Subject: Bench arm for our shape-sensing work

Hello,

We inspect boilers and ducts with bending arms that we build ourselves. We now want to know an arm's shape from conductive threads in its sleeve, and need a rig to develop this on. Please design a tabletop continuum arm: a slender arm that stands upright, bends along its whole length like a trunk, and wears a fabric sleeve carrying our threads. We need three a year, one for each workshop.

The bending part should be at least 225 mm long and, plugs and leads apart, under 40 mm across, like our field arms. It must bend 90° from upright in any direction within 1.5 s, with a 20 g camera marker on its tip. We supply three elastic threads per arm, 0.5 mm thick and about 2 kilohms each, which end in two-way plugs of 2.54 mm pitch. Besides their signals we want a separate reading of how far the arm has been driven, valid straight after power-up.

Each bench is indoors and dry, and has a laptop with USB and a 12 V adapter (5.5 x 2.1 mm plug) that may be loaded to 30 W. The rig has 250 x 250 mm of bench, leads and stop button apart, and 450 mm of height. It travels between workshops by hand, so 3 kg at most.

With the power off, the arm must stand up by itself. A stop button must cut the drive while logging goes on, and letting it go must start nothing. A software error must not bend the arm until it breaks.

Our technicians do the repairs. They should be able to change whatever wears in the arm's drive within half an hour, with hand tools and without taking the base apart.

We can spend about 1,500 euros a rig, parts and shop time together.

Regards,
Head of field equipment

---

**What the arm has to survive**

Three cases size the rig: a full 90° bend in the worst direction, standing unpowered with the 20 g marker on top, and a drum driven into its stop at full motor torque.

**Bending a trunk from below**

1. *Pull cords, not air.* Three air chambers would need a pump and proportional valves inside 30 W, 3 kg and 1,500 euros. Motors inside the arm would weigh on a spine that must stand up by itself. So cords run through the arm from motors under a table, and only about 50 g moves.

2. *Three cords, 120° apart.* Three is the fewest that pull in every direction. Each motor draws 0.73 A at 12 V when cold, or 8.8 W. Four would take 35 W; three take 26 W.

3. *One elastic rod as the spine.* A chain of joints would fall over without power. A polyurethane rod is its own spring and has no joints to wear.
   - The rod is 10 mm thick, with a bending stiffness of 22,000 N mm². Its free length is 8 x 25 = 200 mm.
   - At 90° it needs 22,000 x 1.571 / 200 = 173 N mm. With cords 12 mm from the middle that is 14.4 N, or 14.4 / cos 30° = 16.6 N in the worst direction. With friction, sleeve and pretension I estimate 26 N, still to be tested.
   - Averaged over the 256 mm arm, the stiffness is 28,200 N mm². The rod then buckles under 1.06 N at the tip disc or 3.4 N of its own weight. The marker stands on a seat, with its weight about 32 mm above that disc, where 0.84 N is enough. The marker (0.20 N) and the arm (0.50 N) use about two fifths of what the rod bears.
   - A 12 mm rod is twice as stiff and needs 34 N before friction. An 8 mm rod would stand at 0.9 of its buckling load.

4. *Eight discs at 32 mm pitch.* Each span bends 11¼°. Four longer spans would bend 22½° each, and the sleeve would kink twice as sharply under the threads. The discs are 30 mm across. Pins space them and keep their holes in line; the rod's ends, in the hub's socket and the tip disc's cap, take the cords' thrust.

**Winding 19 mm of cord without a gearbox**

5. *Stepper motors with drums on their shafts.* A 90° bend takes 12 x 1.571 = 18.8 mm of cord, plus about 2.7 mm for the give of rod and cord. In 1.5 s that is only 17 rpm, where a NEMA 17 stepper gives 0.38 N m without a reducer.

6. *A winding radius of 8 mm.* It gives 0.38 / 0.008 = 47 N, 1.8 times the estimated need. At 16 mm the pull drops to 24 N, too little. At 6 mm a drum would wind in 205° and pay out 180°, more than one turn in all, and its angle sensor could not tell where it was.

7. *Motors set like a pinwheel.* Each drum lies nearly under its own hole, so no idler is needed. The cord leans 8.6° into a PTFE liner that carries it through the table. The washer of a screw in the root hub laps 0.5 mm over the liner's end and keeps it down.

8. *A keeper round each drum.* When the power goes, the rod straightens the arm and cords may go slack. A ring 0.25 mm off the drum's flanges, half the cord's thickness, holds them in the groove. The keeper's post meets a pin in the drum 160° either way from upright, so a software error cannot wind a drum any further. At the motor's full 0.48 N m the pin takes 33 N about 6 mm out from the drum's hub: some 290 MPa, which spring steel bears. The blow of a running drum is to be tested.

9. *Absolute angle sensors.* A magnet in each drum's end faces a sensor chip. The drum makes less than a turn, so the angle is known at power-up.

**A table that technicians can work under**

10. *Aluminium plate on T-slot legs.* The plate is 200 x 200 x 5 mm and weighs 0.54 kg; in steel it would weigh 1.57 kg and take the rig past 3 kg. Stock profile legs cost little and take panel and cable clips at any height without drilling. Solid posts would need every hole drilled.

11. *Cord clamps that face down.* With the arm upright, each clamp screw points at the bench, 79 mm above it, where a short hex key reaches it.

**Threads, leads and the stop**

12. *Threads in waves between the cords.* At full bend the sleeve's inner side shortens by 16 x 1.571 = 25 mm, a tenth of its length. The threads run in waves, which shorten less, and are laced in a tenth stretched, so they stay taut. The braid is stitched to every disc.

13. *Two boards on a rear panel.* The controller steps the motors and reads the drums. The sensor board reads each thread in a bridge against a fixed arm on the same supply, so supply changes drop out.

14. *The stop cuts only the motors' supply.* Logging is fed ahead of it. The button stands in its own box on the bench, so striking it does not push the rig. Behind it in the circuit, a relay drops out at a stop or a power cut, and only a start button at the rear panel closes it again. That button stands out less than the panel's screws, so a wall behind the rig cannot press it.

15. *Leads.* Every kind of lead has its own plug, so none fits where another kind belongs. One clip on a rear leg grips the 24 motor and thread leads; a second grips the stop lead.

**Making three a year**

- Plate, motor brackets and rear panel: laser-cut aluminium. The plate's locating holes are milled; the brackets are bent once.
- Drums and root hub: turned 6061, then drilled.
- Discs and keepers: PA12 printed in nylon powder. A mould makes no sense for 24 discs a year. The keepers' rings are bored afterwards.
- Legs: sawn 6063 profile, faced at one end. Liners: cut PTFE tube. Circuit boards: etched FR4, soldered.
- Bought: motors, corner brackets, rod (cut and cross-drilled), braid, magnets, stop box, relay, start button, plugs and screws.

**Assembly and service**

1. Screw the root hub to the plate from below, and put the liners' washers and screws in its top.
2. Build each drive on its bracket: motor, drum, keeper, sensor, liner. Screw it under the plate from above.
3. Fit corner brackets, legs, feet and the rear panel with its boards.
4. Slide the discs along the rod, pin them, and pin the rod in the hub.
5. Feed each cord down from the tip, lead it into the drum through the keeper's window, and clamp it from below.
6. Pull on the sleeve, lash it at the hub and stitch it. Plug in and clip the leads.

A worn cord is changed as in step 5, with the drives in place. For a worn liner, its cord and the lashing come off and the braid's root is pushed up. Then the screw beside the liner comes out, and the liner is drawn up on a small wood screw turned into its bore.

**Check against the brief**

- Bend of 90° in any direction: to be tested for friction; the estimate is 26 N needed against 43 N at the lowered current (see Power). A drum needs about 154° of its 160°, which leaves only 0.8 mm for the cord to creep before it must be clamped afresh.
- Time of 1.5 s: met; 154° at 180°/s takes 0.86 s.
- Length and width: met; 253 mm between hub and tip disc (at least 225), and about 33 mm over the threads (under 40).
- Marker of 20 g: met for standing by calculation, at two fifths of the buckling load if its weight lies 10 mm above its seat. The 14 mm tip cap lies 10 mm inside the sleeve's open end, among the lead loops, where a marker could not be seen. So a stem on the cap, beside the leads that cross it, carries a 16 mm seat 7 mm above the sleeve's end. Double-sided tape holds the marker there.
- Thread signals and drive reading: provided for; accuracy to be tested.
- Power: 27 W of the 30 W when cold, with the logic and the relay, but missed when warm. The windings' 3 x 2 x 3.9 = 23 W grow by 0.39% a kelvin, so about 30 K reaches the limit, and steppers at full current get hotter. The drivers' current must be set a tenth lower, which leaves 43 N of pull.
- Bench space: met by the base, 200 x 206 mm. At 90° the arm reaches about 186 mm from the middle, and the marker a little further, over the bench beside it. That is outside the 250 x 250 mm and stays open: the buyer must be asked whether this space is free. Height: met, about 406 mm, which leaves 44 mm for the marker.
- Mass: met on an estimate of 2.2 kg against 3 kg; plate and motors make 1.4 kg of it.
- Standing up without power: to be tested, since friction may leave it a little off upright. Polyurethane also creeps, and at two fifths of its stiffness the rod would buckle. Its long-term stiffness must be found, and a stiffer rod fitted if that comes near.
- Stop button: the wiring keeps logging alive. Firmware holds the drivers asleep after a stop, but a software error could defeat that while fingers are at a drum. So the motors' supply runs through the relay, which release alone cannot close. To be tested on every rig, since a welded contact would leave only the firmware.
- Software error: to be tested. While the cords move in step, the drum stops limit the bend to 107° toward a cord, but to 123° at 30° from one, where the rod's strain is 5.4%. Motors that pull against each other also squeeze the rod, which could let it bend further; how far must be worked out, and the drivers' current limited to suit.
- Repairs: a cord change in half an hour is to be tested. Liners shut in by the root hub would come out only after a drive or the hub was unscrewed from the plate. So the hub's holes let them out upward, each past one screw and its washer, once cord and lashing are off; whether that fits the half hour is to be tested. The discs' holes wear too, under the stitched sleeve; if a wear test shows a short life, they need harder eyelets.
- Cost: not costed; parts and shop time must be priced against the 1,500 euros before release. Motors without gearboxes, stock legs and brackets, and parts without moulds serve it.

Two trade-offs remain. There are no brakes, so a pose is held only by motor current. And the cords fix only the total bend: hanging leads and friction can shift bend from one span to another, which the drum angles don't show.

design.py (build123d, millimetres) builds the pieces and their assembly, and ends with product, the parts list, where each made piece names the folder of its shop programs. Its other words: bodies: what moves as one, the first standing still; joins: how the copies of a body hold; joints: a tree, each at 0 in the pose drawn; stops: copies that meet at the end of a range; couples: gears, screws, belts and cables; cables: drawn only; order: each copy with the way it comes from, and how far; show: about six seconds of the product at work; slings: cloth or cord fast to two bodies; bends: pressed aside as the other moves; yearly: how many are made in a year; spec: the ratings, loads, sizes and flows of such a product; drives: what moves each axis; tools: tool points with their payload. Part 1 of 2:

FILE: design.py
"""Tabletop continuum arm: an elastic spine with eight discs, bent by three tendons from three stepper motors
in a braided sleeve whose conductive threads sense its shape."""

import math
from collections import namedtuple
from functools import cache

from build123d import *


# Table
DECK = 124  # the plate's top, over the bench
PLATE_W, PLATE_T, PLATE_R, PLATE_BREAK = 200, 5, 1.5, 0.3
FOOT_D, FOOT_H, FOOT_STEM_D, FOOT_STEM_L = 14, 2, 4.6, 6
LEG_W, LEG_BORE, LEG_CORNER = 20, 4.2, 0.8  # 20 series T-slot profile
SLOT_W, SLOT_LIP, SLOT_ROOM, SLOT_DEPTH = 6, 2, 12, 6
LEG_AT = (PLATE_W - LEG_W) / 2
UNDER = DECK - PLATE_T
LEG_L = UNDER - FOOT_H
GUSSET_W, GUSSET_REACH, GUSSET_R = 20, 20, 17
GUSSET_DROP, GUSSET_TOP, GUSSET_BACK, GUSSET_CHEEK, GUSSET_FILLET = 24, 5, 5, 2.4, 3.2
GUSSET_UP_AT = 10  # the screw into the plate, from the leg's face
GUSSET_SIDE_AT = 16  # the screw into the leg, from the plate
TONGUE_W, TONGUE_H, TONGUE_L = 5.8, 1, 8  # keys the bracket in the leg's slot
SLOT_NUT_L, SLOT_NUT_END, SLOT_BALL_D, SLOT_BALL_AT = 13, 4.5, 3, 5.5  # its sprung ball holds it anywhere in an upright slot
M3_CLEAR, M5_CLEAR, M3_SINK, CLINCH_HOLE = 3.4, 5.5, 6.72, 4.2
M3_WASHER_T, M5_WASHER_T = 0.5, 1

# Arm
PITCH = 32
BENDS = (1, 1, 1, 14, 20, 20, 6, 1)
BEND, FULL_BEND = sum(BENDS), 90
DISC_D, DISC_T, DISC_EDGE = 30, 3, 1.2
SPINE_D = 10  # one solid polyurethane rod from root to tip, 95 Shore A: 45 MPa, 22000 N mm2 in bending
SPINE_SEAT, ROOT_DEPTH, LEAD_IN = 10.1, 14, 0.6  # the bore of discs and hub, and how deep the rod stands in the hub
COLLAR_D, COLLAR_L, CAP_L, CAP_T = 14, 4, 3, 1.5  # a collar under each disc, and a cap on the tip disc for the rod's end
MARKER_SEAT_D, MARKER_SEAT_T, MARKER_SEAT_AT = 16, 3, 22  # its top, over the tip disc's middle, clears the sleeve's end and the lead loops
MARKER_STEM_D, MARKER_STEM_AT = 5, -5  # beside the middle, where the tip leads cross the cap
CROSS_PIN_D, CROSS_PIN_L, ROOT_PIN_L = 2, 14, 24  # spring pins through the rod space the discs and keep their holes in line
CROSS_PIN_AT = 3  # under a disc's middle
HEAVY_WALL, LIGHT_WALL = 0.4, 0.2  # spring pins: ISO 8752 in aluminium, and ISO 13337, which gives before the nylon does, in the discs
FREE_L = PITCH - DISC_T - COLLAR_L
TENDONS = {"A": 0, "B": 120, "C": 240}
TENDON_R, TENDON_D, TENDON_HOLE = 12, 0.5, 1.5
HUB_T, HUB_SCREW_R, PILOT_D, PILOT_PLAY, PILOT_L = 5, 11, 14, 0.05, 11
LASHING_W, LASHING_DEPTH, TWINE_D = 2.5, 0.6, 0.4  # the hub's groove, into which twine draws the braid
LINER_D, LINER_BORE, LINER_L = 3, 1.5, 13.5  # with end play, so that it never bears down on the keeper
LINER_SEAT = 3.2  # the liner passes plate and hub, and comes out upward when the screw beside it is taken out
LINER_SCREW_R, LINER_SCREWS_AT = 11.4, (340.5, 139.5, 220.5)  # their washers lap over the liners' ends; clear of the root pin
FERRULE_D, FERRULE_L = 3.5, 3
STRANDS, STRAND_W, STRAND_T, BRAID_TWIST, CUFF_L = 30, 1, 0.4, 120, 15  # strands each way; their twist over a span
SLEEVE_R = DISC_D / 2 + 2 * STRAND_T
THREADS = (300, 180, 60)  # between the tendons
THREAD_D, WAVE_L, WAVE_W, FIRST_CREST, WAVES = 0.5, 27, 11, 30.5, 7
PLUG_L, PLUG_W, PLUG_T, PLUG_PITCH, TERMINAL_L = 16, 6, 4, 2.54, 3
PIN_W, CONTACT_GRIP = 0.64, 0.04
TIP_PLUG_AT, TIP_PLUG_TURN = 17, 15  # its nose, before the tip disc and round from its thread
LEAD_D, POWER_D, SIGNAL_D, TAPE_T = 1.3, 1.6, 1, 0.3
LOOP_R, LOOP_AT = 6, (-3, PLUG_L + 8)  # of the tip leads, from their plug

# Drives
MOTOR_W, MOTOR_L, MOTOR_HOLES, MOTOR_PILOT, MOTOR_PILOT_L = 42.3, 40, 31, 22, 2  # NEMA 17
FRONT_L, REAR_L, BELL_CORNER, STACK_CORNER = 10, 8, 4, 5
SHAFT_D, SHAFT_L, SHAFT_FLAT, FLAT_L = 5, 20, 4.5, 16
LAMINA, LAMINA_SEAM = 2, 0.15
ROTOR_D, AIR_GAP, BEARING_D, BEARING_W, TIE_L, TIE_SINK = 22, 0.15, 16, 5, 32, 2.6
MOTOR_FACE, MOTOR_SIDE, MOTOR_DROP = 16, 24, 30  # out from the arm, beside it, and under the plate
# At full bend the rod's 200 mm between collars take a radius of 127 mm, 3.9% of strain and 0.17 N m: 14.5 N on a tendon, or 26 N in the
# worst direction with friction, sleeve and pretension. A running motor pulls 47 N, a standing one holds 60 N. Weight and payload are
# under half of what would buckle the rod, so it stands upright without power.
HOLDING_NM, RUNNING_NM = 0.48, 0.38
SHEET_T, SHEET_R = 2, 2
BRACKET_W, BRACKET_FOOT, BRACKET_TOE, BRACKET_CORNER, BRACKET_SEAT = 44, 41, 22, 3, 22.3
BRACKET_HOLES, BRACKET_HOLES_AT = 30, 49.5
WIND_R = 8
GEARING = TENDON_R / WIND_R  # degrees of a drum for each that the tip tilts toward its tendon
DRUM_D, DRUM_FLANGE_D, DRUM_FLANGE_T, DRUM_GROOVE = 2 * WIND_R - TENDON_D, 24, 1.5, 3
DRUM_HUB_D, DRUM_HUB_L, DRUM_BOSS_D, DRUM_BORE, DRUM_BREAK = 17, 10, 10, 5.02, 0.3
CLAMP_FLAT, CLAMP_FLAT_W = 7.5, 8  # the tendon is clamped under a washer on the hub's side, which faces down when the arm is upright
EYE_R, EYE_AT = 10, 300  # it comes there from the groove by an eye in the inner flange
MAGNET_D, MAGNET_T, MAGNET_SEAT = 6, 2.5, 6.1  # the drum is pushed on until its magnet meets the shaft's end
DRUM_STOP, STOP_PIN_AT = 160, 3  # the stop pin meets the keeper so far either way from upright: full bend takes 135, and 19 more of give
DRUM_AT = MOTOR_FACE - DRUM_HUB_L - DRUM_FLANGE_T - DRUM_GROOVE / 2
DRUM_RIM = DRUM_HUB_L + 2 * DRUM_FLANGE_T + DRUM_GROOVE
DRUM_L = SHAFT_L + MAGNET_T - DRUM_AT

# Tendon keepers and encoders
KEEPER_GAP, KEEPER_D, KEEPER_W = 0.25, 29, 8  # the ring clears the drum's flanges by half a tendon
KEEPER_BORE = DRUM_FLANGE_D + 2 * KEEPER_GAP
KEEPER_FOOT, KEEPER_FOOT_W, KEEPER_SCREW_HOLE = 4, 10, 3.2
GUIDE_AT, GUIDE_TOP, GUIDE_W, GUIDE_T, FUNNEL_D = 26, 29, 9, 7, 4  # over the shaft: the floor of the liner's seat, and the guide's top
WINDOW_W, WINDOW_AT = 6, EYE_AT - DRUM_STOP  # with the drum paid out to its stop, a new tendon is led into the eye through this window
PILLAR_D, PILLAR_AT, PILLAR_HOLE, PILLAR_HOLE_L, ENCODER_Z = 7, 16, 2.3, 10, 25.5  # the encoder's chip lies 1.25 from the magnet
ENCODER_SIZE, ENCODER_CHIP_AT, ENCODER_SOCKET_AT = (52, 12), 5, -21

# Rear panel, boards and stop box
PANEL_W, PANEL_H, PANEL_Z, PANEL_CORNER, PANEL_SCREWS = 196, 88, 50, 4, 60
STOP_AT, STOP_BOX_W, STOP_BOX_H, STOP_LID_H, STOP_KNOB_D, STOP_TRAVEL = (-45, -165), 68, 53, 22, 40, 4  # on the bench in front, facing up
GLAND_D, GLAND_L, GLAND_Z, STOP_LEAD_D = 15, 18, 15, 4.5
JACK_AT, JACK_HOLE = (-36, 27), 8.2
START_AT, START_HOLE = (27, 16), 5  # the start button, on the controller's back, reaches out through the panel
START_W, START_BODY_H, START_D, START_H = 6, 3.5, 3.5, 9.5
CLIP_BORE, CLIP_T, CLIP_W, CLIP_REACH, CLIP_Z = 8, 1.2, 10, 13, 42  # on the left rear leg; screwed shut, it squeezes the motors' and threads' leads
OUTER_LAY, INNER_LAY, CORE_LAY = (CLIP_BORE - POWER_D) / 2, 1.85, 0.7  # the radii of the leads' three layers in it
STOP_CLIP_Z = 12  # a second clip under it grips the stop box's lead
BOARD_T, BOARD_CORNER, BOARD_HOLE, BOARD_MARGIN, STANDOFF_L = 1.6, 2, 3.2, 4, 8
CONTROLLER_SIZE, CONTROLLER_AT = (104, 64), (25, -6)
SENSOR_SIZE, SENSOR_AT = (46, 50), (-55, -17)
Series = namedtuple("Series", "pitch ends width height plug")  # JST sockets: ends is their length beyond the outer pins
PH, XH, VH = Series(2, 3.9, 4.5, 6, 6), Series(2.5, 5, 5.75, 7, 7.8), Series(3.96, 5.9, 9.7, 9.4, 11)
SOCKET_WALL, SOCKET_FLOOR = 0.8, 2
VH_HOLES = [((-VH.pitch / 2, 0), 1.7), ((VH.pitch / 2, 0), 1.7), ((-VH.pitch / 2 - 1.5, 3.4), 1.45)]  # the inlet's two pins and its peg
# Each kind of lead has its own series or number of ways, so none fits where another kind belongs
CONNECTORS = {"Four way": (XH, 4), "Two way": (XH, 2), "Stop": (XH, 3), "Inlet": (VH, 2), "Link": (PH, 4), "Encoder": (PH, 3)}
MOTOR_SOCKETS = [(-10, -1), (13, -1), (36, -1)]  # on the controller, like the next two lines
ENCODER_SOCKETS = [(x + 2, y - 11) for x, y in MOTOR_SOCKETS]
SUPPLY_SOCKET, STOP_SOCKET, LINK_SOCKET = (-17, -24), (14, -25), (-34, -25)
NANO_AT, USB_AT, USB_H, USB_D = (-33, 7), 24, 6.5, 3.5  # its USB socket's mouth, along the board and above it
USB_PLUG_T = 8
RELAY_SIZE, RELAY_AT = (19, 15.5, 15.3), (32, -23.5)  # on the controller
ROOT_SOCKETS = [(-10, -12), (0, -12), (10, -12)]  # on the sensor board, like the next two
TIP_SOCKETS = [(-10, -20), (0, -20), (10, -20)]
SENSOR_LINK_SOCKET = (0, 20)

UP = (Align.CENTER, Align.CENTER, Align.MIN)
DOWN = (Align.CENTER, Align.CENTER, Align.MAX)
X, Y, Z = Vector(1, 0, 0), Vector(0, 1, 0), Vector(0, 0, 1)


def polar(r, angle, z=0):
    return Vector(r * math.cos(math.radians(angle)), r * math.sin(math.radians(angle)), z)


def point(place, *at):
    return (place * Pos(*at)).position


def heading(place, way):
    return point(place, way) - place.position


def corners(w, h):
    return [(x * w / 2, y * h / 2) for x, y in ((-1, -1), (1, -1), (1, 1), (-1, 1))]


def board_holes(size):
    return corners(*(s - 2 * BOARD_MARGIN for s in size))


# Hole patterns
GUSSETS = [Rot(0, 0, quarter) * Pos(side * (LEG_AT - LEG_W / 2), -LEG_AT, UNDER) * Rot(0, 0, 90 + side * 90)
           for quarter in (0, 90, 180, 270) for side in (-1, 1)]
GUSSET_TAPS = [tuple(point(g, GUSSET_UP_AT, 0, 0))[:2] for g in GUSSETS]
BRACKET_SINKS = [tuple(point(Rot(0, 0, a + 90), BRACKET_HOLES_AT, -MOTOR_SIDE + s * BRACKET_HOLES / 2, 0))[:2]
                 for a in TENDONS.values() for s in (-1, 1)]
TENDON_SPOTS = [tuple(polar(TENDON_R, a))[:2] for a in TENDONS.values()]
STITCH_SPOTS = [tuple(polar(TENDON_R, a))[:2] for a in THREADS]
ENCODER_HOLES = [(ENCODER_CHIP_AT + s * PILLAR_AT, 0) for s in (-1, 1)]
INNER_SCREWS, OUTER_SCREWS = corners(MOTOR_HOLES, MOTOR_HOLES)[2:], corners(MOTOR_HOLES, MOTOR_HOLES)[:2]
HUB_SPOTS = [tuple(polar(HUB_SCREW_R, a + 60))[:2] for a in TENDONS.values()]
LINER_SCREW_SPOTS = [tuple(polar(LINER_SCREW_R, a))[:2] for a in LINER_SCREWS_AT]
PANEL_HOLES = corners(2 * LEG_AT, PANEL_SCREWS)
STANDOFF_SPOTS = [(at[0] + x, at[1] + y) for size, at in ((CONTROLLER_SIZE, CONTROLLER_AT), (SENSOR_SIZE, SENSOR_AT))
                  for x, y in board_holes(size)]


# ---------------------------------------------------------------- table

def make_top_plate():
    with BuildPart() as plate:
        with BuildSketch():
            RectangleRounded(PLATE_W, PLATE_W, PLATE_R)
        extrude(amount=-PLATE_T)
        chamfer(plate.edges().group_by(Axis.Z)[-1], PLATE_BREAK)
        with Locations(GUSSET_TAPS):
            Hole(5 / 2)  # M5
        with Locations(BRACKET_SINKS):
            CounterSinkHole(M3_CLEAR / 2, M3_SINK / 2, counter_sink_angle=90)
        Hole(PILOT_D / 2)  # the holes under the root hub
        with Locations(HUB_SPOTS):
            Hole(M3_CLEAR / 2)
        with Locations(TENDON_SPOTS):
            Hole(LINER_SEAT / 2)
    return plate.part


def leg_outline():
    face = LEG_W / 2
    half = [(face - LEG_CORNER, face), (SLOT_W / 2, face), (SLOT_W / 2, face - SLOT_LIP), (SLOT_ROOM / 2, face - SLOT_LIP),
            (SLOT_ROOM / 2, face - SLOT_DEPTH + (SLOT_ROOM - SLOT_W) / 2), (SLOT_W / 2, face - SLOT_DEPTH)]
    side = half + [(-x, y) for x, y in reversed(half)]
    return [tuple(Vector(p).rotate(Axis.Z, quarter))[:2] for quarter in (0, 90, 180, 270) for p in side]


def make_leg():
    with BuildPart() as leg:
        with BuildSketch():
            Polygon(*leg_outline(), align=None)
            Circle(LEG_BORE / 2, mode=Mode.SUBTRACT)
        extrude(amount=LEG_L)
    return leg.part


def make_foot():
    """Its stem is pushed into the leg's core."""
    with BuildPart() as foot:
        Cylinder(FOOT_D / 2, FOOT_H, align=DOWN)
        Cylinder(FOOT_STEM_D / 2, FOOT_STEM_L, align=UP)
        chamfer([foot.edges().sort_by(Axis.Z)[end] for end in (0, -1)], LEAD_IN)
    return foot.part


def make_corner_bracket():
    """The 20 series' die-cast bracket with a tab. Its origin is where the plate's underside meets the leg's face; +x points away from the leg."""
    with BuildPart() as bracket:
        with BuildSketch(Plane.XZ) as side:
            Rectangle(GUSSET_REACH, GUSSET_DROP, align=(Align.MIN, Align.MAX))
            fillet(side.vertices().sort_by_distance((GUSSET_REACH, -GUSSET_DROP, 0))[0], GUSSET_R)
        extrude(amount=GUSSET_W / 2, both=True)
        with BuildSketch(Plane.XY.offset(-GUSSET_TOP)):
            with Locations((GUSSET_BACK + GUSSET_REACH, 0)):
                RectangleRounded(2 * GUSSET_REACH, GUSSET_W - 2 * GUSSET_CHEEK, GUSSET_FILLET)
        extrude(amount=-GUSSET_DROP, mode=Mode.SUBTRACT)
        Box(TONGUE_H, TONGUE_W, TONGUE_L, align=(Align.MAX, Align.CENTER, Align.MAX))
        with Locations((GUSSET_UP_AT, 0, 0), Pos(0, 0, -GUSSET_SIDE_AT) * Rot(0, -90, 0)):
            Hole(M5_CLEAR / 2, GUSSET_TOP)
    return bracket.part


def make_slot_nut():
    """M5 spring-ball nut for the 20 series' 6 mm slot; z = 0 is the leg's face, and x runs along the slot."""
    half = [(SLOT_W / 2 - 0.1, -0.3), (SLOT_W / 2 - 0.1, -SLOT_LIP), (5.6, -SLOT_LIP), (5.6, -3), (3.4, -5.2)]
    with BuildPart() as nut:
        with BuildSketch(Plane.YZ.offset(-SLOT_NUT_END)):
            Polygon(*half, *[(-y, z) for y, z in reversed(half)], align=None)
        extrude(amount=SLOT_NUT_L, dir=X)
        with Locations((SLOT_BALL_AT, 0, SLOT_BALL_D / 2 - SLOT_DEPTH)):
            Sphere(SLOT_BALL_D / 2)
        Hole(5 / 2)
    return nut.part


# ---------------------------------------------------------------- drives: z along the shaft from the motor's face, x up, y toward the arm

def make_motor_bracket():
    """The motor bears on z = 0; the foot lies over the motor, against the plate."""
    with BuildPart() as bracket:
        with BuildSketch(Plane.XZ) as section:
            Polygon((-BRACKET_TOE, 0), (MOTOR_DROP - SHEET_T, 0), (MOTOR_DROP - SHEET_T, -BRACKET_FOOT), (MOTOR_DROP, -BRACKET_FOOT),
                    (MOTOR_DROP, SHEET_T), (-BRACKET_TOE, SHEET_T), align=None)
            fillet(section.vertices().sort_by_distance((MOTOR_DROP - SHEET_T, 0, 0))[0], SHEET_R)
            fillet(section.vertices().sort_by_distance((MOTOR_DROP, SHEET_T, 0))[0], SHEET_R + SHEET_T)
        extrude(amount=BRACKET_W / 2, both=True)
        fillet(bracket.edges().filter_by(Axis.Z).group_by(Axis.X)[0] + bracket.edges().filter_by(Axis.X).group_by(Axis.Z)[0], BRACKET_CORNER)
        with Locations((0, 0, SHEET_T)):
            Hole(BRACKET_SEAT / 2, SHEET_T)
            with Locations(corners(MOTOR_HOLES, MOTOR_HOLES)):
                Hole(M3_CLEAR / 2, SHEET_T)
        with Locations([Pos(MOTOR_DROP, s * BRACKET_HOLES / 2, MOTOR_FACE - BRACKET_HOLES_AT) * Rot(0, 90, 0) for s in (-1, 1)]):
            Hole(CLINCH_HOLE / 2, SHEET_T)
    return bracket.part


def motor_section(corner, z):
    with BuildSketch(Plane.XY.offset(z)) as section:
        Rectangle(MOTOR_W, MOTOR_W)
        chamfer(section.vertices(), corner)
        with Locations(corners(MOTOR_HOLES, MOTOR_HOLES)):
            Circle(3 / 2, mode=Mode.SUBTRACT)
    return section.sketch


def make_motor_front_bell():
    with BuildPart() as bell:
        extrude(motor_section(BELL_CORNER, 0), -FRONT_L)
        Cylinder(MOTOR_PILOT / 2, MOTOR_PILOT_L, align=UP)
        Hole(SHAFT_D / 2 + 1)
        Cylinder(BEARING_D / 2, BEARING_W, align=DOWN, mode=Mode.SUBTRACT)
        with Locations((0, 0, -BEARING_W)):
            Cylinder(MOTOR_W / 2 - 3, FRONT_L, align=DOWN, mode=Mode.SUBTRACT)
    return bell.part


def make_motor_stator():
    with BuildPart() as stator:
        extrude(motor_section(STACK_CORNER, -FRONT_L), FRONT_L + REAR_L - MOTOR_L)
        with BuildSketch(*[Plane.XY.offset(-z) for z in range(FRONT_L + LAMINA, MOTOR_L - REAR_L, LAMINA)]) as seams:
            Rectangle(MOTOR_W - 2 * LAMINA_SEAM, MOTOR_W - 2 * LAMINA_SEAM)
            chamfer(seams.vertices(), STACK_CORNER)
            core = seams.sketch_local
            Rectangle(MOTOR_W + 1, MOTOR_W + 1)
            add(core, mode=Mode.SUBTRACT)
        extrude(amount=LAMINA_SEAM, mode=Mode.SUBTRACT)
        Hole(ROTOR_D / 2 + AIR_GAP)
    return stator.part


def make_motor_rear_bell():
    with BuildPart() as bell:
        extrude(motor_section(BELL_CORNER, -MOTOR_L), REAR_L)
        with Locations((0, 0, 1 - MOTOR_L)):
            Cylinder(BEARING_D / 2, BEARING_W, align=UP, mode=Mode.SUBTRACT)
        with Locations((0, 0, 1 + BEARING_W - MOTOR_L)):
            Cylinder(MOTOR_W / 2 - 3, REAR_L, align=UP, mode=Mode.SUBTRACT)
        with Locations([(x, y, -MOTOR_L) for x, y in corners(MOTOR_HOLES, MOTOR_HOLES)]):
            Cylinder(3, TIE_SINK, align=UP, mode=Mode.SUBTRACT)
        with Locations((0, MOTOR_W / 2, REAR_L / 2 - MOTOR_L)):
            Box(10, 3, 5, align=(Align.CENTER, Align.MIN, Align.CENTER))  # the leads' outlet
    return bell.part


def make_motor_rotor():
    with BuildPart() as rotor:
        with Locations((0, 0, SHAFT_L)):
            Cylinder(SHAFT_D / 2 - 0.01, SHAFT_L + MOTOR_L - 1.5, align=DOWN)
        chamfer(rotor.edges().sort_by(Axis.Z)[-1], 0.4)
        with Locations((0, 0, -FRONT_L)):
            Cylinder(ROTOR_D / 2, MOTOR_L - FRONT_L - REAR_L, align=DOWN)
        with Locations((SHAFT_FLAT - SHAFT_D / 2, 0, SHAFT_L)):
            Box(SHAFT_D, SHAFT_D, FLAT_L, align=(Align.MIN, Align.CENTER, Align.MAX), mode=Mode.SUBTRACT)
    return rotor.part


def make_motor_bearing():
    """625 ball bearing."""
    with BuildPart() as bearing:
        Cylinder(BEARING_D / 2, BEARING_W, align=UP)
        Hole(SHAFT_D / 2)
    return bearing.part


def make_drum():
    """The hub's end is z = 0. The set screw lies along +x on the shaft's flat, the clamp along -x, the stop pin along +y"""
    inner, outer = DRUM_HUB_L + DRUM_FLANGE_T, DRUM_RIM - DRUM_FLANGE_T
    with BuildPart() as drum:
        with BuildSketch(Plane.XZ) as section:
            Polygon((DRUM_BORE / 2, 0), (DRUM_HUB_D / 2, 0), (DRUM_HUB_D / 2, DRUM_HUB_L), (DRUM_FLANGE_D / 2, DRUM_HUB_L),
                    (DRUM_FLANGE_D / 2, inner), (DRUM_D / 2, inner), (DRUM_D / 2, outer), (DRUM_FLANGE_D / 2, outer),
                    (DRUM_FLANGE_D / 2, DRUM_RIM), (DRUM_BOSS_D / 2, DRUM_RIM), (DRUM_BOSS_D / 2, DRUM_L), (MAGNET_SEAT / 2, DRUM_L),
                    (MAGNET_SEAT / 2, DRUM_L - MAGNET_T), (DRUM_BORE / 2, DRUM_L - MAGNET_T), align=None)
            levels, rims = section.vertices().group_by(Axis.Y), section.vertices().group_by(Axis.X)[-1].sort_by(Axis.Y)
            chamfer([*levels[0], *levels[-1], rims[0], rims[-1]], DRUM_BREAK)
        revolve(axis=Axis.Z)
        with Locations((-CLAMP_FLAT, 0, DRUM_HUB_L / 2)):
            Box(DRUM_HUB_D, DRUM_HUB_D, CLAMP_FLAT_W, align=(Align.MAX, Align.CENTER, Align.CENTER), mode=Mode.SUBTRACT)
        for angle, d in ((0, 3), (180, 3), (90, CROSS_PIN_D)):  # M3 set screw, M3 clamp screw, stop pin
            with Locations(Rot(0, 0, angle) * Pos(DRUM_HUB_D / 2, 0, DRUM_HUB_L / 2) * Rot(0, 90, 0)):
                Hole(d / 2, DRUM_HUB_D / 2)
        with Locations(Pos(polar(EYE_R, EYE_AT, DRUM_HUB_L)) * Rot(180, 0, 0)):
            CounterSinkHole(TENDON_HOLE / 2, TENDON_HOLE / 2 + DRUM_BREAK, DRUM_FLANGE_T, 90)
    return drum.part


def make_tendon_keeper():
    """A ring round the drum's flanges keeps a slack tendon in its groove, and a funnel leads it up into the liner. The post under the ring
    is the drum's stop both ways, and two pillars carry the encoder. Countersunk screws centre it on the motor"""
    low, back, flank = MOTOR_FACE - KEEPER_W / 2, (MOTOR_HOLES + KEEPER_FOOT_W) / 2, math.radians(180 - DRUM_STOP)
    apex = CROSS_PIN_D / 2 / math.sin(flank)
    with BuildPart() as keeper:
        with BuildSketch(Plane.XY.offset(SHEET_T)):
            with Locations((0, -MOTOR_HOLES / 2)):
                SlotCenterToCenter(MOTOR_HOLES, KEEPER_FOOT_W)
        extrude(amount=KEEPER_FOOT)
        with BuildSketch(Plane.XY.offset(SHEET_T)):
            Polygon((0, -apex), *((s * (back - apex) * math.tan(flank), -back) for s in (-1, 1)), align=None)
        extrude(amount=low + KEEPER_W - SHEET_T)
        with Locations((0, 0, MOTOR_FACE)):
            Cylinder(KEEPER_D / 2, KEEPER_W)
        with Locations((0, TENDON_R + LINER_D - GUIDE_W / 2, MOTOR_FACE)):
            Box(GUIDE_TOP, GUIDE_W, GUIDE_T, align=(Align.MIN, Align.CENTER, Align.CENTER))
        with Locations([(s * PILLAR_AT, 0, low) for s in (-1, 1)]):
            Cylinder(PILLAR_D / 2, ENCODER_Z - low, align=UP)
        Hole(KEEPER_BORE / 2)
        for x, y, d in ((0, WIND_R, FUNNEL_D), (GUIDE_AT, TENDON_R, LINER_BORE)):
            with BuildSketch(Plane.YZ.offset(x)):
                with Locations((y, MOTOR_FACE)):
                    Circle(d / 2)
        loft(mode=Mode.SUBTRACT)
        with Locations(Pos(GUIDE_TOP, TENDON_R, MOTOR_FACE) * Rot(0, 90, 0)):
            CounterSinkHole(LINER_SEAT / 2, LINER_SEAT / 2 + DRUM_BREAK, GUIDE_TOP - GUIDE_AT, 90)
        with Locations(Rot(0, 0, WINDOW_AT) * Pos(KEEPER_D / 2, 0, MOTOR_FACE)):
            Box(KEEPER_W, WINDOW_W, DRUM_GROOVE, mode=Mode.SUBTRACT)
        with Locations([(x, y, SHEET_T + KEEPER_FOOT) for x, y in OUTER_SCREWS]):
            CounterSinkHole(KEEPER_SCREW_HOLE / 2, M3_SINK / 2, KEEPER_FOOT, 90)
        with Locations([(s * PILLAR_AT, 0, ENCODER_Z) for s in (-1, 1)]):
            Hole(PILLAR_HOLE / 2, PILLAR_HOLE_L)
    return keeper.part


def make_encoder_magnet():
    """Magnetised across its diameter"""
    with BuildPart() as magnet:
        Cylinder(MAGNET_D / 2, MAGNET_T, align=UP)
        chamfer(magnet.edges().filter_by(GeomType.CIRCLE), 0.15)
    return magnet.part


# ---------------------------------------------------------------- arm

def make_root_hub():
    """Stands on the plate at z = 0, with the spine's socket down its pilot"""
    pilot, rim, seat, floor = (PILOT_D - PILOT_PLAY) / 2, DISC_D / 2, SPINE_SEAT / 2, HUB_T - ROOT_DEPTH
    with BuildPart() as hub:
        with BuildSketch(Plane.XZ):
            Polygon((0, -PILOT_L), (pilot - LEAD_IN, -PILOT_L), (pilot, LEAD_IN - PILOT_L), (pilot, 0), (rim, 0), (rim, HUB_T - LEAD_IN),
                    (rim - LEAD_IN, HUB_T), (seat + LEAD_IN, HUB_T), (seat, HUB_T - LEAD_IN), (seat, floor), (0, floor), align=None)
            with Locations((rim, HUB_T / 2)):
                Rectangle(2 * LASHING_DEPTH, LASHING_W, mode=Mode.SUBTRACT)
        revolve(axis=Axis.Z)
        with Locations(HUB_SPOTS + LINER_SCREW_SPOTS):
            Hole(3 / 2)  # M3
        with Locations(TENDON_SPOTS):
            Hole(LINER_SEAT / 2)
        with Locations(Pos(0, 0, HUB_T / 2) * Rot(90, 0, 0)):
            Hole(CROSS_PIN_D / 2)
    return hub.part


def make_tendon_liner():
    with BuildPart() as liner:
        Cylinder(LINER_D / 2, LINER_L, align=UP)
        Hole(LINER_BORE / 2)
    return liner.part


def disc(cap):
    """Six like holes, flared on both faces, so it fits either way round on its pin: three guide the tendons, three take the sleeve's stitches."""
    with BuildPart() as part:
        Cylinder(DISC_D / 2, DISC_T)
        fillet(part.edges().filter_by(GeomType.CIRCLE), DISC_EDGE)
        with Locations([Pos(x, y) * Rot(flip, 0, 0) * Pos(0, 0, DISC_T / 2) for x, y in TENDON_SPOTS + STITCH_SPOTS for flip in (0, 180)]):
            CounterSinkHole(TENDON_HOLE / 2, TENDON_HOLE / 2 + 0.3, DISC_T, 90)
        Cylinder(COLLAR_D / 2, DISC_T / 2 + COLLAR_L, align=DOWN)
        if cap:
            Cylinder(COLLAR_D / 2, DISC_T / 2 + CAP_L, align=UP)
            fillet(part.edges().sort_by(Axis.Z)[-1], DISC_EDGE)
            with Locations((0, MARKER_STEM_AT, 0)):
                Cylinder(MARKER_STEM_D / 2, MARKER_SEAT_AT - MARKER_SEAT_T, align=UP)
            with Locations((0, 0, MARKER_SEAT_AT)):
                Cylinder(MARKER_SEAT_D / 2, MARKER_SEAT_T, align=DOWN)
        with Locations(Pos(0, 0, -DISC_T / 2 - COLLAR_L) * Rot(180, 0, 0)):
            CounterSinkHole(SPINE_SEAT / 2, SPINE_SEAT / 2 + LEAD_IN, COLLAR_L + DISC_T + CAP_L - CAP_T, 90)
        with Locations(Pos(0, 0, -CROSS_PIN_AT) * Rot(90, 0, 0)):
            Hole(CROSS_PIN_D / 2)
    return part.part


def make_spacer_disc():
    return disc(cap=False)


def make_tip_disc():
    return disc(cap=True)


KNEE = (DISC_T + FREE_L) / 2  # the middle of a span's free rod, over the disc below it


def span(bend):
    """Where a disc lies, seen from the disc below it."""
    return Pos(0, 0, KNEE) * Rot(0, bend, 0) * Pos(0, 0, PITCH - KNEE)


def along_span(bend, t):
    """The sleeve runs straight from rim to rim: its section at the fraction t of a span."""
    return Pos(span(bend).position * t) * Rot(0, bend * t, 0)


# The spine is one unjointed rod, straight when free, which runs from the hub's socket through all discs into the tip disc's cap. It is ordered
# cut to length, with its nine pin holes in one line. So that it can follow the arm, it is drawn as its seats in the discs and the half spans
# between them, which are no separate parts
@cache
def make_spine(bend):
    """The free rod from a seat, at z = 0, to the middle of its span."""
    radius = FREE_L / 2 / math.tan(math.radians(bend / 2))
    with BuildPart() as spine:
        with BuildSketch():
            Circle(SPINE_D / 2)
        revolve(axis=Axis((radius, 0, 0), Y), revolution_arc=bend / 2)
    return spine.part


def make_spine_seat(low=-DISC_T / 2 - COLLAR_L, high=DISC_T / 2, pin=-CROSS_PIN_AT):
    """The rod where a pin crosses it, in its disc's coordinates."""
    with BuildPart() as seat:
        with Locations((0, 0, low)):
            Cylinder(SPINE_D / 2, high - low, align=UP)
        with Locations(Pos(0, 0, pin) * Rot(90, 0, 0)):
            Hole(CROSS_PIN_D / 2)
    return seat.part


@cache
def make_sleeve(bend, skirt=0, cuff=0):
    """One span of the braid. The sleeve is one length, divided at the discs so that each span follows its own bend;
    its right-hand strands lie under the left-hand ones, not over and under"""
    steps = [(k / 6 * (skirt + PITCH + cuff) - skirt) / PITCH for k in range(7)]
    strands = []
    for layer, hand in enumerate((1, -1)):
        section = Pos(DISC_D / 2 + (layer + 0.5) * STRAND_T, 0) * Rectangle(STRAND_T, STRAND_W).face()
        for k in range(STRANDS):
            sections = [along_span(bend, t) * Rot(0, 0, 360 * k / STRANDS + hand * BRAID_TWIST * t) * section for t in steps]
            with BuildPart() as strand:
                loft(sections)
            strands.append(strand.solid())
    return Part(strands)


def make_sleeve_lashing():
    """Five turns of twine draw the braid's root into the hub's groove; the braid is drawn straight across it"""
    with BuildPart() as lashing:
        Cylinder(SLEEVE_R + TWINE_D, 5 * TWINE_D)
        Hole(SLEEVE_R)
    return lashing.part


def make_ferrule():
    with BuildPart() as ferrule:
        Cylinder(FERRULE_D / 2, FERRULE_L, align=UP)
        Hole(TENDON_D / 2)
    return ferrule.part


def make_thread_plug():
    """Two-way housing of 2.54 mm pitch: the terminal enters at z = 0, the leads leave at the far end."""
    with BuildPart() as plug:
        Box(PLUG_W, PLUG_T, PLUG_L, align=UP)
        chamfer(plug.edges().filter_by(Axis.Z), 0.3)
        with Locations([(s * PLUG_PITCH / 2, 0, 0) for s in (-1, 1)]):
            Box(PIN_W - CONTACT_GRIP, PIN_W - CONTACT_GRIP, PLUG_L, align=UP, mode=Mode.SUBTRACT)
            with Locations((0, 0, PLUG_L)):
                Box(1.8, 1.8, PLUG_L / 2, align=DOWN, mode=Mode.SUBTRACT)
            with Locations((0, PLUG_T / 2, PLUG_L / 3)):
                Box(1.4, 1, 3, mode=Mode.SUBTRACT)  # the contacts' latch windows
    return plug.part


def make_thread_terminal():
    """Two pins, bridged and crimped on the thread: one feeds it, the other senses it."""
    with BuildPart() as terminal:
        with BuildSketch():
            Rectangle(PLUG_W - 1, PLUG_T - 1)
        with BuildSketch(Plane.XY.offset(-TERMINAL_L)):
            Rectangle(1.2, 1.2)
        loft()
        with Locations([(s * PLUG_PITCH / 2, 0, 0) for s in (-1, 1)]):
            Box(PIN_W, PIN_W, 6, align=UP)
    return terminal.part


def make_flag(length, tab, bore=2 * LEAD_D):
    """Tape folded round the leads, which run along z; its ends stick together toward +y."""
    with BuildPart() as flag:
        with BuildSketch():
            Circle(bore / 2 + TAPE_T)
            if tab:
                Rectangle(2 * TAPE_T, bore / 2 + tab, align=(Align.CENTER, Align.MIN))
            Circle(bore / 2, mode=Mode.SUBTRACT)
        extrude(amount=length / 2, both=True)
    return flag.part


# ---------------------------------------------------------------- electrics: z points from the rear panel toward the motors

def make_rear_panel():
    with BuildPart() as panel:
        with BuildSketch():
            RectangleRounded(PANEL_W, PANEL_H, PANEL_CORNER)
            for spots, d in ((PANEL_HOLES, M5_CLEAR), (STANDOFF_SPOTS, CLINCH_HOLE), ([JACK_AT], JACK_HOLE), ([START_AT], START_HOLE)):
                with Locations(spots):
                    Circle(d / 2, mode=Mode.SUBTRACT)
        extrude(amount=SHEET_T)
    return panel.part


def board(size, holes, large=()):
    with BuildPart() as part:
        with BuildSketch():
            RectangleRounded(*size, BOARD_CORNER)
            with Locations(holes):
                Circle(BOARD_HOLE / 2, mode=Mode.SUBTRACT)
            for at, d in large:
                with Locations(at):
                    Circle(d / 2, mode=Mode.SUBTRACT)
        extrude(amount=BOARD_T)
    return part.part


def make_controller_board():
    return board(CONTROLLER_SIZE, board_holes(CONTROLLER_SIZE), [(Vector(SUPPLY_SOCKET) + at, d) for at, d in VH_HOLES])


def make_sensor_board():
    return board(SENSOR_SIZE, board_holes(SENSOR_SIZE))


def make_encoder_board():
    return board(ENCODER_SIZE, ENCODER_HOLES)


def plug_section(series, ways, less=0):
    """A JST housing with its two keys."""
    pins, wall = (ways - 1) * series.pitch, 2 * SOCKET_WALL + less
    with BuildSketch(Plane.XY.offset(SOCKET_FLOOR)) as section:
        Rectangle(pins + series.ends - wall, series.width - wall)
        with Locations([(s * pins / 2, 0) for s in (-1, 1)]):
            Rectangle(1, series.width / 2, align=(Align.CENTER, Align.MIN))
    return section.sketch


def make_socket(series, ways):
    with BuildPart() as socket:
        Box((ways - 1) * series.pitch + series.ends, series.width, series.height, align=UP)
        extrude(plug_section(series, ways, CONTACT_GRIP), series.height, mode=Mode.SUBTRACT)
    return socket.part


def make_plug(series, ways):
    with BuildPart() as plug:
        extrude(plug_section(series, ways), series.plug)
        with Locations((0, 0, SOCKET_FLOOR + series.plug)):
            Box((ways - 1) * series.pitch + series.ends, series.width, 0.8, align=DOWN)
            with GridLocations(series.pitch, 0, ways, 1):
                Box(0.7 * series.pitch, 0.8 * series.pitch, 5, align=DOWN, mode=Mode.SUBTRACT)
    return plug.part


def make_stop_switch():
    """A stop station as sold: the box stands on z = 0, its switch is keyed in the lid, and its gland points along +y."""
    with BuildPart() as switch:
        Box(STOP_BOX_W, STOP_BOX_W, STOP_BOX_H, align=UP)
        fillet(switch.edges().filter_by(Axis.Z), 6)
        fillet(switch.edges().group_by(Axis.Z)[-1], 2)
        with BuildSketch(Plane.XY.offset(STOP_BOX_H - STOP_LID_H)):
            Rectangle(STOP_BOX_W + 1, STOP_BOX_W + 1)
            RectangleRounded(STOP_BOX_W - 1, STOP_BOX_W - 1, 5.5, mode=Mode.SUBTRACT)
        extrude(amount=0.5, mode=Mode.SUBTRACT)  # the lid's seam
        with Locations((0, 0, STOP_BOX_H)):
            with Locations(corners(STOP_BOX_W - 14, STOP_BOX_W - 14)):
                Hole(7 / 2, 4)  # the wells of the lid's screws
            Cylinder(29 / 2, 10, align=UP)
        with Locations((0, 0, STOP_BOX_H + 10)):
            Hole(16.1 / 2, 12 + STOP_TRAVEL)
        with Locations(Pos(0, STOP_BOX_W / 2, GLAND_Z) * Rot(-90, 0, 0)):
            Cylinder(GLAND_D / 2, GLAND_L, align=UP)
    return switch.part


def make_stop_knob():
    with BuildPart() as knob:
        with Locations((0, 0, STOP_BOX_H + 10 + STOP_TRAVEL)):
            Cylinder(STOP_KNOB_D / 2, 14, align=UP)
            fillet(knob.edges().sort_by(Axis.Z)[-1], 7)
            Cylinder(16 / 2, 12 + STOP_TRAVEL, align=DOWN)
    return knob.part


def make_usb_plug():
    """USB type A; its lead leaves at z = 0."""
    with BuildPart() as plug:
        Box(16, USB_PLUG_T, 22, align=UP)
        fillet(plug.edges().filter_by(Axis.Z), 2)
        with Locations((0, 0, 22)):
            Box(12, 4.5, 12, align=UP)
        with Locations((0, 0.9, 34)):
            Box(11.4, 2, 9, align=DOWN, mode=Mode.SUBTRACT)
    return plug.part


def make_cable_clip(bore):
    """P-clip, screwed shut: its screw is on the z axis, and the leads run along x."""
    r = bore / 2 + CLIP_T
    with BuildPart() as clip:
        with BuildSketch(Plane.YZ):
            with Locations((-CLIP_REACH, 0)):
                Rectangle(CLIP_REACH + CLIP_W / 2 + 1, 2 * CLIP_T, align=(Align.MIN, Align.MIN))
            with Locations((-CLIP_REACH, r)):
                Circle(r)
                Circle(bore / 2, mode=Mode.SUBTRACT)
        extrude(amount=CLIP_W / 2, both=True)
        Hole(M5_CLEAR / 2)
    return clip.part


def make_jack():
    with BuildPart() as jack:
        Cylinder(10 / 2, 2, align=UP)
        Cylinder(8 / 2, 8, align=DOWN)
        Cylinder(6.5 / 2, 9, align=DOWN)
        with Locations((-2.5, 0, -9), (2.5, 0, -9)):
            Box(0.4, 2, 4, align=DOWN)
        with Locations((0, 0, 2)):
            Hole(5.6 / 2, 9)
        with Locations((0, 0, -7)):
            Cylinder(2 / 2, 8, align=UP)
    return jack.part


def make_start_button():
    """Its body is soldered to the controller's back at z = 0."""
    with BuildPart() as button:
        Box(START_W, START_W, START_BODY_H, align=UP)
        Cylinder(START_D / 2, START_H, align=UP)
    return button.part


def make_relay():
    with BuildPart() as relay:
        Box(*RELAY_SIZE, align=UP)
        chamfer(relay.edges().group_by(Axis.Z)[-1], 0.5)
    return relay.part


# ---------------------------------------------------------------- fasteners

def make_nut(d, flats, height):
    with BuildPart() as nut:
        with BuildSketch():
            RegularPolygon(flats / 2, 6, major_radius=False)
            Circle(d / 2, mode=Mode.SUBTRACT)
        extrude(amount=height)
    return nut.part


def make_washer(bore, d, thickness):
    """ISO 7089, and ISO 7092 for the liners' small ones."""
    with BuildPart() as washer:
        Cylinder(d / 2, thickness, align=UP)
        Hole(bore / 2)
    return washer.part


def screw(d, length, head, key=0, tip=(0.38, 0.12)):
    """head: its outline (r, z) from the shank outward and up to the top; tip: its radius and length, in diameters."""
    top = head[-1][1]
    with BuildPart() as part:
        with BuildSketch(Plane.XZ):
            Polygon((0, -length), (tip[0] * d, -length), (d / 2, tip[1] * d - length), *head, (0, top), align=None)
        revolve(axis=Axis.Z)
        with BuildSketch(Plane.XY.offset(top)):
            if key:
                RegularPolygon(key / 2, 6, major_radius=False)
            else:
                Rectangle(d, d / 4)
                Rectangle(d / 4, d)
        extrude(amount=-0.36 * d, mode=Mode.SUBTRACT)
    return part.part


def make_cap_screw(d, length):
    """ISO 4762."""
    r, key = {3: (2.75, 2.5), 5: (4.25, 4)}[d]
    return screw(d, length, [(d / 2, 0), (r, 0), (r, 0.9 * d), (r - 0.08 * d, d)], key)


def make_button_screw(d, length):
    """ISO 7380."""
    r = 0.95 * d
    return screw(d, length, [(d / 2, 0), (r, 0), (r, 0.08 * d), (0.9 * r, 0.22 * d), (0.68 * r, 0.42 * d), (0.42 * r, 0.55 * d)], {3: 2, 5: 3}[d])


def make_countersunk_screw(length):
    """ISO 10642, M3."""
    return screw(3, length, [(3 / 2, (3 - M3_SINK) / 2), (M3_SINK / 2, 0)], 2)


def make_set_screw(length):
    """ISO 4026, M3."""
    return screw(3, length, [(3 / 2, 0)], 1.5)


def make_tie_screw():
    return screw(3, TIE_L, [(3 / 2, 0), (2.8, 0), (2.8, 1.1), (1.6, 2.4)])


def make_tapping_screw():
    """2.9 x 9.5, pan head."""
    return screw(2.9, 9.5, [(2.9 / 2, 0), (2.75, 0), (2.75, 1.4), (1.8, 2.4)], tip=(0.1, 0.8))


def make_spring_pin(length, wall=HEAVY_WALL):
    """ISO 8752 or ISO 13337, as it sits in its hole: along y, about its middle."""
    with BuildPart() as pin:
        Cylinder(CROSS_PIN_D / 2, length, rotation=(90, 0, 0))
        chamfer(pin.edges().filter_by(GeomType.CIRCLE), wall / 2)
        Cylinder(CROSS_PIN_D / 2 - wall, length, rotation=(90, 0, 0), mode=Mode.SUBTRACT)
        Box(CROSS_PIN_D, length, 0.2, align=(Align.MIN, Align.CENTER, Align.CENTER), mode=Mode.SUBTRACT)
    return pin.part


def make_clinch_nut():
    with BuildPart() as nut:
        Cylinder(6.3 / 2, 1.5, align=UP)
        Cylinder(CLINCH_HOLE / 2, 0.9, align=DOWN)
        Hole(3 / 2)
    return nut.part


def make_standoff():
    with BuildPart() as standoff:
        Cylinder(CLINCH_HOLE / 2, STANDOFF_L, align=UP)
        Hole(3 / 2)
    return standoff.part


# ---------------------------------------------------------------- places

FLIP = Rot(180, 0, 0)
DISCS = [Pos(0, 0, DECK + HUB_T - DISC_T / 2)]  # the root hub's top, taken as a disc; then each disc
for bend in BENDS:
    DISCS.append(DISCS[-1] * span(bend))
TIP = DISCS[-1]
HALVES = [(below * Pos(0, 0, DISC_T / 2), above * Pos(0, 0, -DISC_T / 2 - COLLAR_L) * FLIP) for below, above in zip(DISCS, DISCS[1:])]
LEGS = [Pos(x, y, FOOT_H) for x, y in corners(2 * LEG_AT, 2 * LEG_AT)]
GUSSET_SIDES = [g * Pos(0, 0, -GUSSET_SIDE_AT) * Rot(0, 90, 0) for g in GUSSETS]
MOTORS = [Rot(0, 0, a + 90) * Pos(MOTOR_FACE, -MOTOR_SIDE, UNDER - MOTOR_DROP) * Rot(0, -90, 0) for a in TENDONS.values()]
MOTOR_SCREWS = [m * Pos(x, y) for m in MOTORS for x, y in corners(MOTOR_HOLES, MOTOR_HOLES)]
WOUND = [GEARING * BEND * math.cos(math.radians(a)) for a in TENDONS.values()]
ROTORS = [m * Rot(0, 0, turn) for m, turn in zip(MOTORS, WOUND)]
DRUMS = [r * Pos(0, 0, DRUM_AT) for r in ROTORS]
CLAMPS = [d * Pos(-CLAMP_FLAT, 0, DRUM_HUB_L / 2) * Rot(0, -90, 0) for d in DRUMS]
ENCODERS = [m * Pos(-ENCODER_CHIP_AT, 0, ENCODER_Z + BOARD_T) * FLIP for m in MOTORS]
PANEL = Pos(0, PLATE_W / 2 + SHEET_T, PANEL_Z) * Rot(90, 0, 0)
CLIP, STOP_CLIP = (Pos(-LEG_AT, LEG_AT - LEG_W / 2, z + CLIP_REACH) * Rot(90, 0, 0) for z in (CLIP_Z, STOP_CLIP_Z))
ON_LEGS = [*((PANEL * Pos(x, y, SHEET_T) * FLIP, SHEET_T) for x, y in PANEL_HOLES),
           (CLIP, 2 * CLIP_T), (STOP_CLIP, 2 * CLIP_T)]  # each screw's place, and what it grips
STOP, JACK = Pos(STOP_AT), PANEL * Pos(JACK_AT) * FLIP
CONTROLLER, SENSOR = (PANEL * Pos(*at, STANDOFF_L) for at in (CONTROLLER_AT, SENSOR_AT))
BOARDS = {"Controller board-1": CONTROLLER, "Sensor board-1": SENSOR, **{f"Encoder board-{n}": place for n, place in enumerate(ENCODERS, 1)}}
ON_BOARDS = {"Four way": [("Controller board-1", Pos(at)) for at in MOTOR_SOCKETS],
             "Two way": [("Sensor board-1", Pos(at)) for at in ROOT_SOCKETS + TIP_SOCKETS],
             "Stop": [("Controller board-1", Pos(STOP_SOCKET))],
             "Inlet": [("Controller board-1", Pos(SUPPLY_SOCKET))],
             "Link": [("Controller board-1", Pos(LINK_SOCKET)), ("Sensor board-1", Pos(SENSOR_LINK_SOCKET))],
             "Encoder": [(f"Encoder board-{n}", Pos(ENCODER_SOCKET_AT, 0) * Rot(0, 0, 90)) for n in (1, 2, 3)]
                        + [("Controller board-1", Pos(at)) for at in ENCODER_SOCKETS]}
SOCKETS = {kind: [BOARDS[name] * at * Pos(0, 0, BOARD_T) for name, at in spots] for kind, spots in ON_BOARDS.items()}


def aimed(at, way, side=Z):
    """A place with z along way, and y toward side."""
    return Location(Plane(at, x_dir=Vector(side).cross(Vector(way)), z_dir=way))


ROOT_PLUGS = [aimed((-3, -21, DECK + 16), (-15, -3, -8)),
              aimed((-12, 21, DECK + 22), (16, 3, 2)),
              aimed((23, -6, DECK + 24), (17, -5, -1))]
TIP_PLUGS = [TIP * Rot(0, 0, a + TIP_PLUG_TURN - 90) * Pos(0, SLEEVE_R + PLUG_T / 2, -TIP_PLUG_AT) for a in THREADS]
ROOT_FLAGS = [aimed((-45, -31, DECK + 3), (-1, 0, 0), (0, 1, 0.8)), aimed((31, 26, DECK + 22), (1, 0.1, -0.1), (0, -1, -1)),
              aimed((68, -21, DECK + 14), (1, -0.3, -0.35), (0.3, 1, 0.8))]
TIP_LOOPS = [[p * Pos(0, *LOOP_AT) * Rot(a, 0, 0) * Pos(0, LOOP_R, 0) for a in (0, 45, 90)] for p in TIP_PLUGS]
TIP_FLAGS = [loop[at] * Rot(0, 0, turn) for loop, at, turn in zip(TIP_LOOPS, (0, 1, 1), (30, 70, 60))]
USB = CONTROLLER * Pos(NANO_AT[0], NANO_AT[1] + USB_AT, BOARD_T + USB_H) * Rot(-90, 0, 0)
USB_PLUG = aimed((72, -30, USB_PLUG_T / 2), -Y)
WRAP = aimed((-117, 24, DECK - 4), (-1, -0.1, -0.6))

if __name__ == "__main__":
    leg, corner_bracket, slot_nut, motor_bracket, drum = make_leg(), make_corner_bracket(), make_slot_nut(), make_motor_bracket(), make_drum()
    front_bell, stator, rear_bell, rotor = make_motor_front_bell(), make_motor_stator(), make_motor_rear_bell(), make_motor_rotor()
    bearing, tie_screw, clinch_nut, standoff = make_motor_bearing(), make_tie_screw(), make_clinch_nut(), make_standoff()
    liner, spacer_disc, cross_pin, ferrule = make_tendon_liner(), make_spacer_disc(), make_spring_pin(CROSS_PIN_L), make_ferrule()
    disc_pin = make_spring_pin(CROSS_PIN_L, LIGHT_WALL)
    keeper, magnet, encoder_board, tapping_screw = make_tendon_keeper(), make_encoder_magnet(), make_encoder_board(), make_tapping_screw()
    thread_plug, terminal, root_flag, tip_flag = make_thread_plug(), make_thread_terminal(), make_flag(9, 8), make_flag(4, 5, 2.3 * LEAD_D)
    sockets, plugs = ({kind: make(*size) for kind, size in CONNECTORS.items()} for make in (make_socket, make_plug))
    m5_cap, m3_cap, m5_button, m3_button = make_cap_screw(5, 10), make_cap_screw(3, 10), make_button_screw(5, 8), make_button_screw(3, 6)
    m3_sunk, m3_set, m3_clamp, foot, spine_seat = make_countersunk_screw(10), make_set_screw(4), make_button_screw(3, 5), make_foot(), make_spine_seat()
    m3_washer, m5_washer = make_washer(3.2, 7, M3_WASHER_T), make_washer(5.3, 10, M5_WASHER_T)
    liner_washer = make_washer(3.2, 6, M3_WASHER_T)
    assembly = Compound(children=[
        Pos(0, 0, DECK) * make_top_plate(),  # Top plate-1
        *[place * leg for place in LEGS],  # Leg
        *[place * foot for place in LEGS],  # Foot
        *[place * corner_bracket for place in GUSSETS],  # Corner bracket
        *[place * Pos(GUSSET_UP_AT, 0, -GUSSET_TOP) * FLIP * m5_cap for place in GUSSETS],  # Frame screw
        *[place * Pos(0, 0, GUSSET_BACK) * m5_cap for place in GUSSET_SIDES],  # Frame screw
        *[place * slot_nut for place in GUSSET_SIDES],  # Slot nut
        *[place * motor_bracket for place in MOTORS],  # Motor bracket
        *[Pos(x, y, UNDER - SHEET_T) * FLIP * clinch_nut for x, y in BRACKET_SINKS],  # Clinch nut
        *[Pos(x, y, DECK) * m3_sunk for x, y in BRACKET_SINKS],  # Bracket screw
        *[place * front_bell for place in MOTORS],  # Motor front bell
        *[place * stator for place in MOTORS],  # Motor stator
        *[place * rear_bell for place in MOTORS],  # Motor rear bell
        *[place * rotor for place in ROTORS],  # Motor rotor
        *[place * Pos(0, 0, z) * bearing for place in MOTORS for z in (-BEARING_W, 1 - MOTOR_L)],  # Motor bearing
        *[place * Pos(0, 0, TIE_SINK - MOTOR_L) * FLIP * tie_screw for place in MOTOR_SCREWS],  # Motor tie screw
        *[place * Pos(x, y, SHEET_T) * m3_button for place in MOTORS for x, y in INNER_SCREWS],  # Motor screw
        *[place * drum for place in DRUMS],  # Drum
        *[place * Pos(SHAFT_FLAT - SHAFT_D / 2 + 4, 0, DRUM_HUB_L / 2) * Rot(0, 90, 0) * m3_set for place in DRUMS],  # Set screw
        *[place * m3_washer for place in CLAMPS],  # Tendon clamp washer
        *[place * Pos(0, 0, M3_WASHER_T) * m3_clamp for place in CLAMPS],  # Tendon clamp screw
        *[place * Pos(0, STOP_PIN_AT + CROSS_PIN_L / 2, DRUM_HUB_L / 2) * cross_pin for place in DRUMS],  # Stop pin
        *[place * Pos(0, 0, SHAFT_L) * magnet for place in ROTORS],  # Encoder magnet
        *[place * keeper for place in MOTORS],  # Tendon keeper
        *[place * Pos(x, y, SHEET_T + KEEPER_FOOT) * m3_sunk for place in MOTORS for x, y in OUTER_SCREWS],  # Keeper screw

        *[place * encoder_board for place in ENCODERS],  # Encoder board
        *[place * Pos(at) * FLIP * tapping_screw for place in ENCODERS for at in ENCODER_HOLES],  # Encoder screw
        Pos(0, 0, DECK) * make_root_hub(),  # Root hub-1
        *[Pos(x, y, UNDER) * FLIP * m3_cap for x, y in HUB_SPOTS],  # Hub screw
        *[Pos(x, y, DECK + HUB_T) * liner_washer for x, y in LINER_SCREW_SPOTS],  # Liner washer
        *[Pos(x, y, DECK + HUB_T + M3_WASHER_T) * m3_clamp for x, y in LINER_SCREW_SPOTS],  # Liner screw
        *[Pos(x, y, UNDER - MOTOR_DROP + GUIDE_AT) * liner for x, y in TENDON_SPOTS],  # Tendon liner
        *[place * spacer_disc for place in DISCS[1:-1]],  # Spacer disc
        TIP * make_tip_disc(),  # Tip disc-1
        Pos(0, 0, DECK + HUB_T / 2) * make_spring_pin(ROOT_PIN_L),  # Root pin-1
        *[place * Pos(0, 0, -CROSS_PIN_AT) * disc_pin for place in DISCS[1:]],  # Disc pin
        DISCS[0] * make_spine_seat(low=DISC_T / 2 - ROOT_DEPTH, pin=(DISC_T - HUB_T) / 2),  # Spine root-1
        *[HALVES[k][0] * make_spine(BENDS[k]) for k in (0, 1, 2, 7)],  # Spine straight low
        *[HALVES[k][1] * make_spine(BENDS[k]) for k in (0, 1, 2, 7)],  # Spine straight high
        HALVES[3][0] * make_spine(BENDS[3]),  # Spine lower bend low-1
        HALVES[3][1] * make_spine(BENDS[3]),  # Spine lower bend high-1
        *[HALVES[k][0] * make_spine(BENDS[k]) for k in (4, 5)],  # Spine middle bend low
        *[HALVES[k][1] * make_spine(BENDS[k]) for k in (4, 5)],  # Spine middle bend high
        HALVES[6][0] * make_spine(BENDS[6]),  # Spine upper bend low-1
        HALVES[6][1] * make_spine(BENDS[6]),  # Spine upper bend high-1
        *[place * spine_seat for place in DISCS[1:-1]],  # Spine seat
        TIP * make_spine_seat(high=DISC_T / 2 + CAP_L - CAP_T),  # Spine tip-1
        *[TIP * Pos(x, y, DISC_T / 2) * ferrule for x, y in TENDON_SPOTS],  # Ferrule
        DISCS[0] * make_sleeve(BENDS[0], skirt=HUB_T - DISC_T / 2 - STRAND_T),  # Sleeve root-1
        *[DISCS[k] * make_sleeve(BENDS[k]) for k in (1, 2)],  # Sleeve straight
        DISCS[3] * make_sleeve(BENDS[3]),  # Sleeve lower bend-1
        *[DISCS[k] * make_sleeve(BENDS[k]) for k in (4, 5)],  # Sleeve middle bend
        DISCS[6] * make_sleeve(BENDS[6]),  # Sleeve upper bend-1
        DISCS[7] * make_sleeve(BENDS[7], cuff=CUFF_L),  # Sleeve tip-1
        Pos(0, 0, DECK + HUB_T / 2) * make_sleeve_lashing(),  # Sleeve lashing-1
        *[place * thread_plug for place in ROOT_PLUGS + TIP_PLUGS],  # Thread plug
        *[place * terminal for place in ROOT_PLUGS + TIP_PLUGS],  # Thread terminal
        *[place * root_flag for place in ROOT_FLAGS],  # Root flag
        *[place * tip_flag for place in TIP_FLAGS],  # Tip flag
        WRAP * make_flag(7, 0, 3.8 * LEAD_D),  # Tape wrap-1
        PANEL * make_rear_panel(),  # Rear panel-1
        CLIP * make_cable_clip(CLIP_BORE),  # Cable clip-1
        STOP_CLIP * make_cable_clip(STOP_LEAD_D),  # Stop lead clip-1
        *[place * Pos(0, 0, grip) * m5_washer for place, grip in ON_LEGS],  # Panel washer
        *[place * Pos(0, 0, grip + M5_WASHER_T) * m5_button for place, grip in ON_LEGS],  # Panel screw
        *[place * Rot(0, 0, 90) * slot_nut for place, grip in ON_LEGS],  # Slot nut
        *[PANEL * Pos(x, y) * standoff for x, y in STANDOFF_SPOTS],  # Standoff
        CONTROLLER * make_controller_board(),  # Controller board-1
        SENSOR * make_sensor_board(),  # Sensor board-1
        *[PANEL * Pos(x, y, STANDOFF_L + BOARD_T) * m3_button for x, y in STANDOFF_SPOTS],  # Board screw
        *[place * sockets["Four way"] for place in SOCKETS["Four way"]],  # Four way socket
        *[place * plugs["Four way"] for place in SOCKETS["Four way"]],  # Four way plug
        *[place * sockets["Two way"] for place in SOCKETS["Two way"]],  # Two way socket
        *[place * plugs["Two way"] for place in SOCKETS["Two way"]],  # Two way plug
        *[place * sockets["Stop"] for place in SOCKETS["Stop"]],  # Stop socket
        *[place * plugs["Stop"] for place in SOCKETS["Stop"]],  # Stop plug
        *[place * sockets["Inlet"] for place in SOCKETS["Inlet"]],  # Inlet socket
        *[place * plugs["Inlet"] for place in SOCKETS["Inlet"]],  # Inlet plug
        *[place * sockets["Link"] for place in SOCKETS["Link"]],  # Link socket
        *[place * plugs["Link"] for place in SOCKETS["Link"]],  # Link plug
        *[place * sockets["Encoder"] for place in SOCKETS["Encoder"]],  # Encoder socket
        *[place * plugs["Encoder"] for place in SOCKETS["Encoder"]],  # Encoder plug
        STOP * make_stop_switch(),  # Stop switch-1
        STOP * make_stop_knob(),  # Stop knob-1
        JACK * make_jack(),  # Supply socket-1
        JACK * Pos(0, 0, -SHEET_T) * FLIP * make_nut(8, 11, 2),  # Supply nut-1
        PANEL * Pos(*START_AT, STANDOFF_L) * FLIP * make_start_button(),  # Start button-1
        CONTROLLER * Pos(*RELAY_AT, BOARD_T) * make_relay(),  # Relay-1
        USB_PLUG * make_usb_plug(),  # USB plug-1
    ])
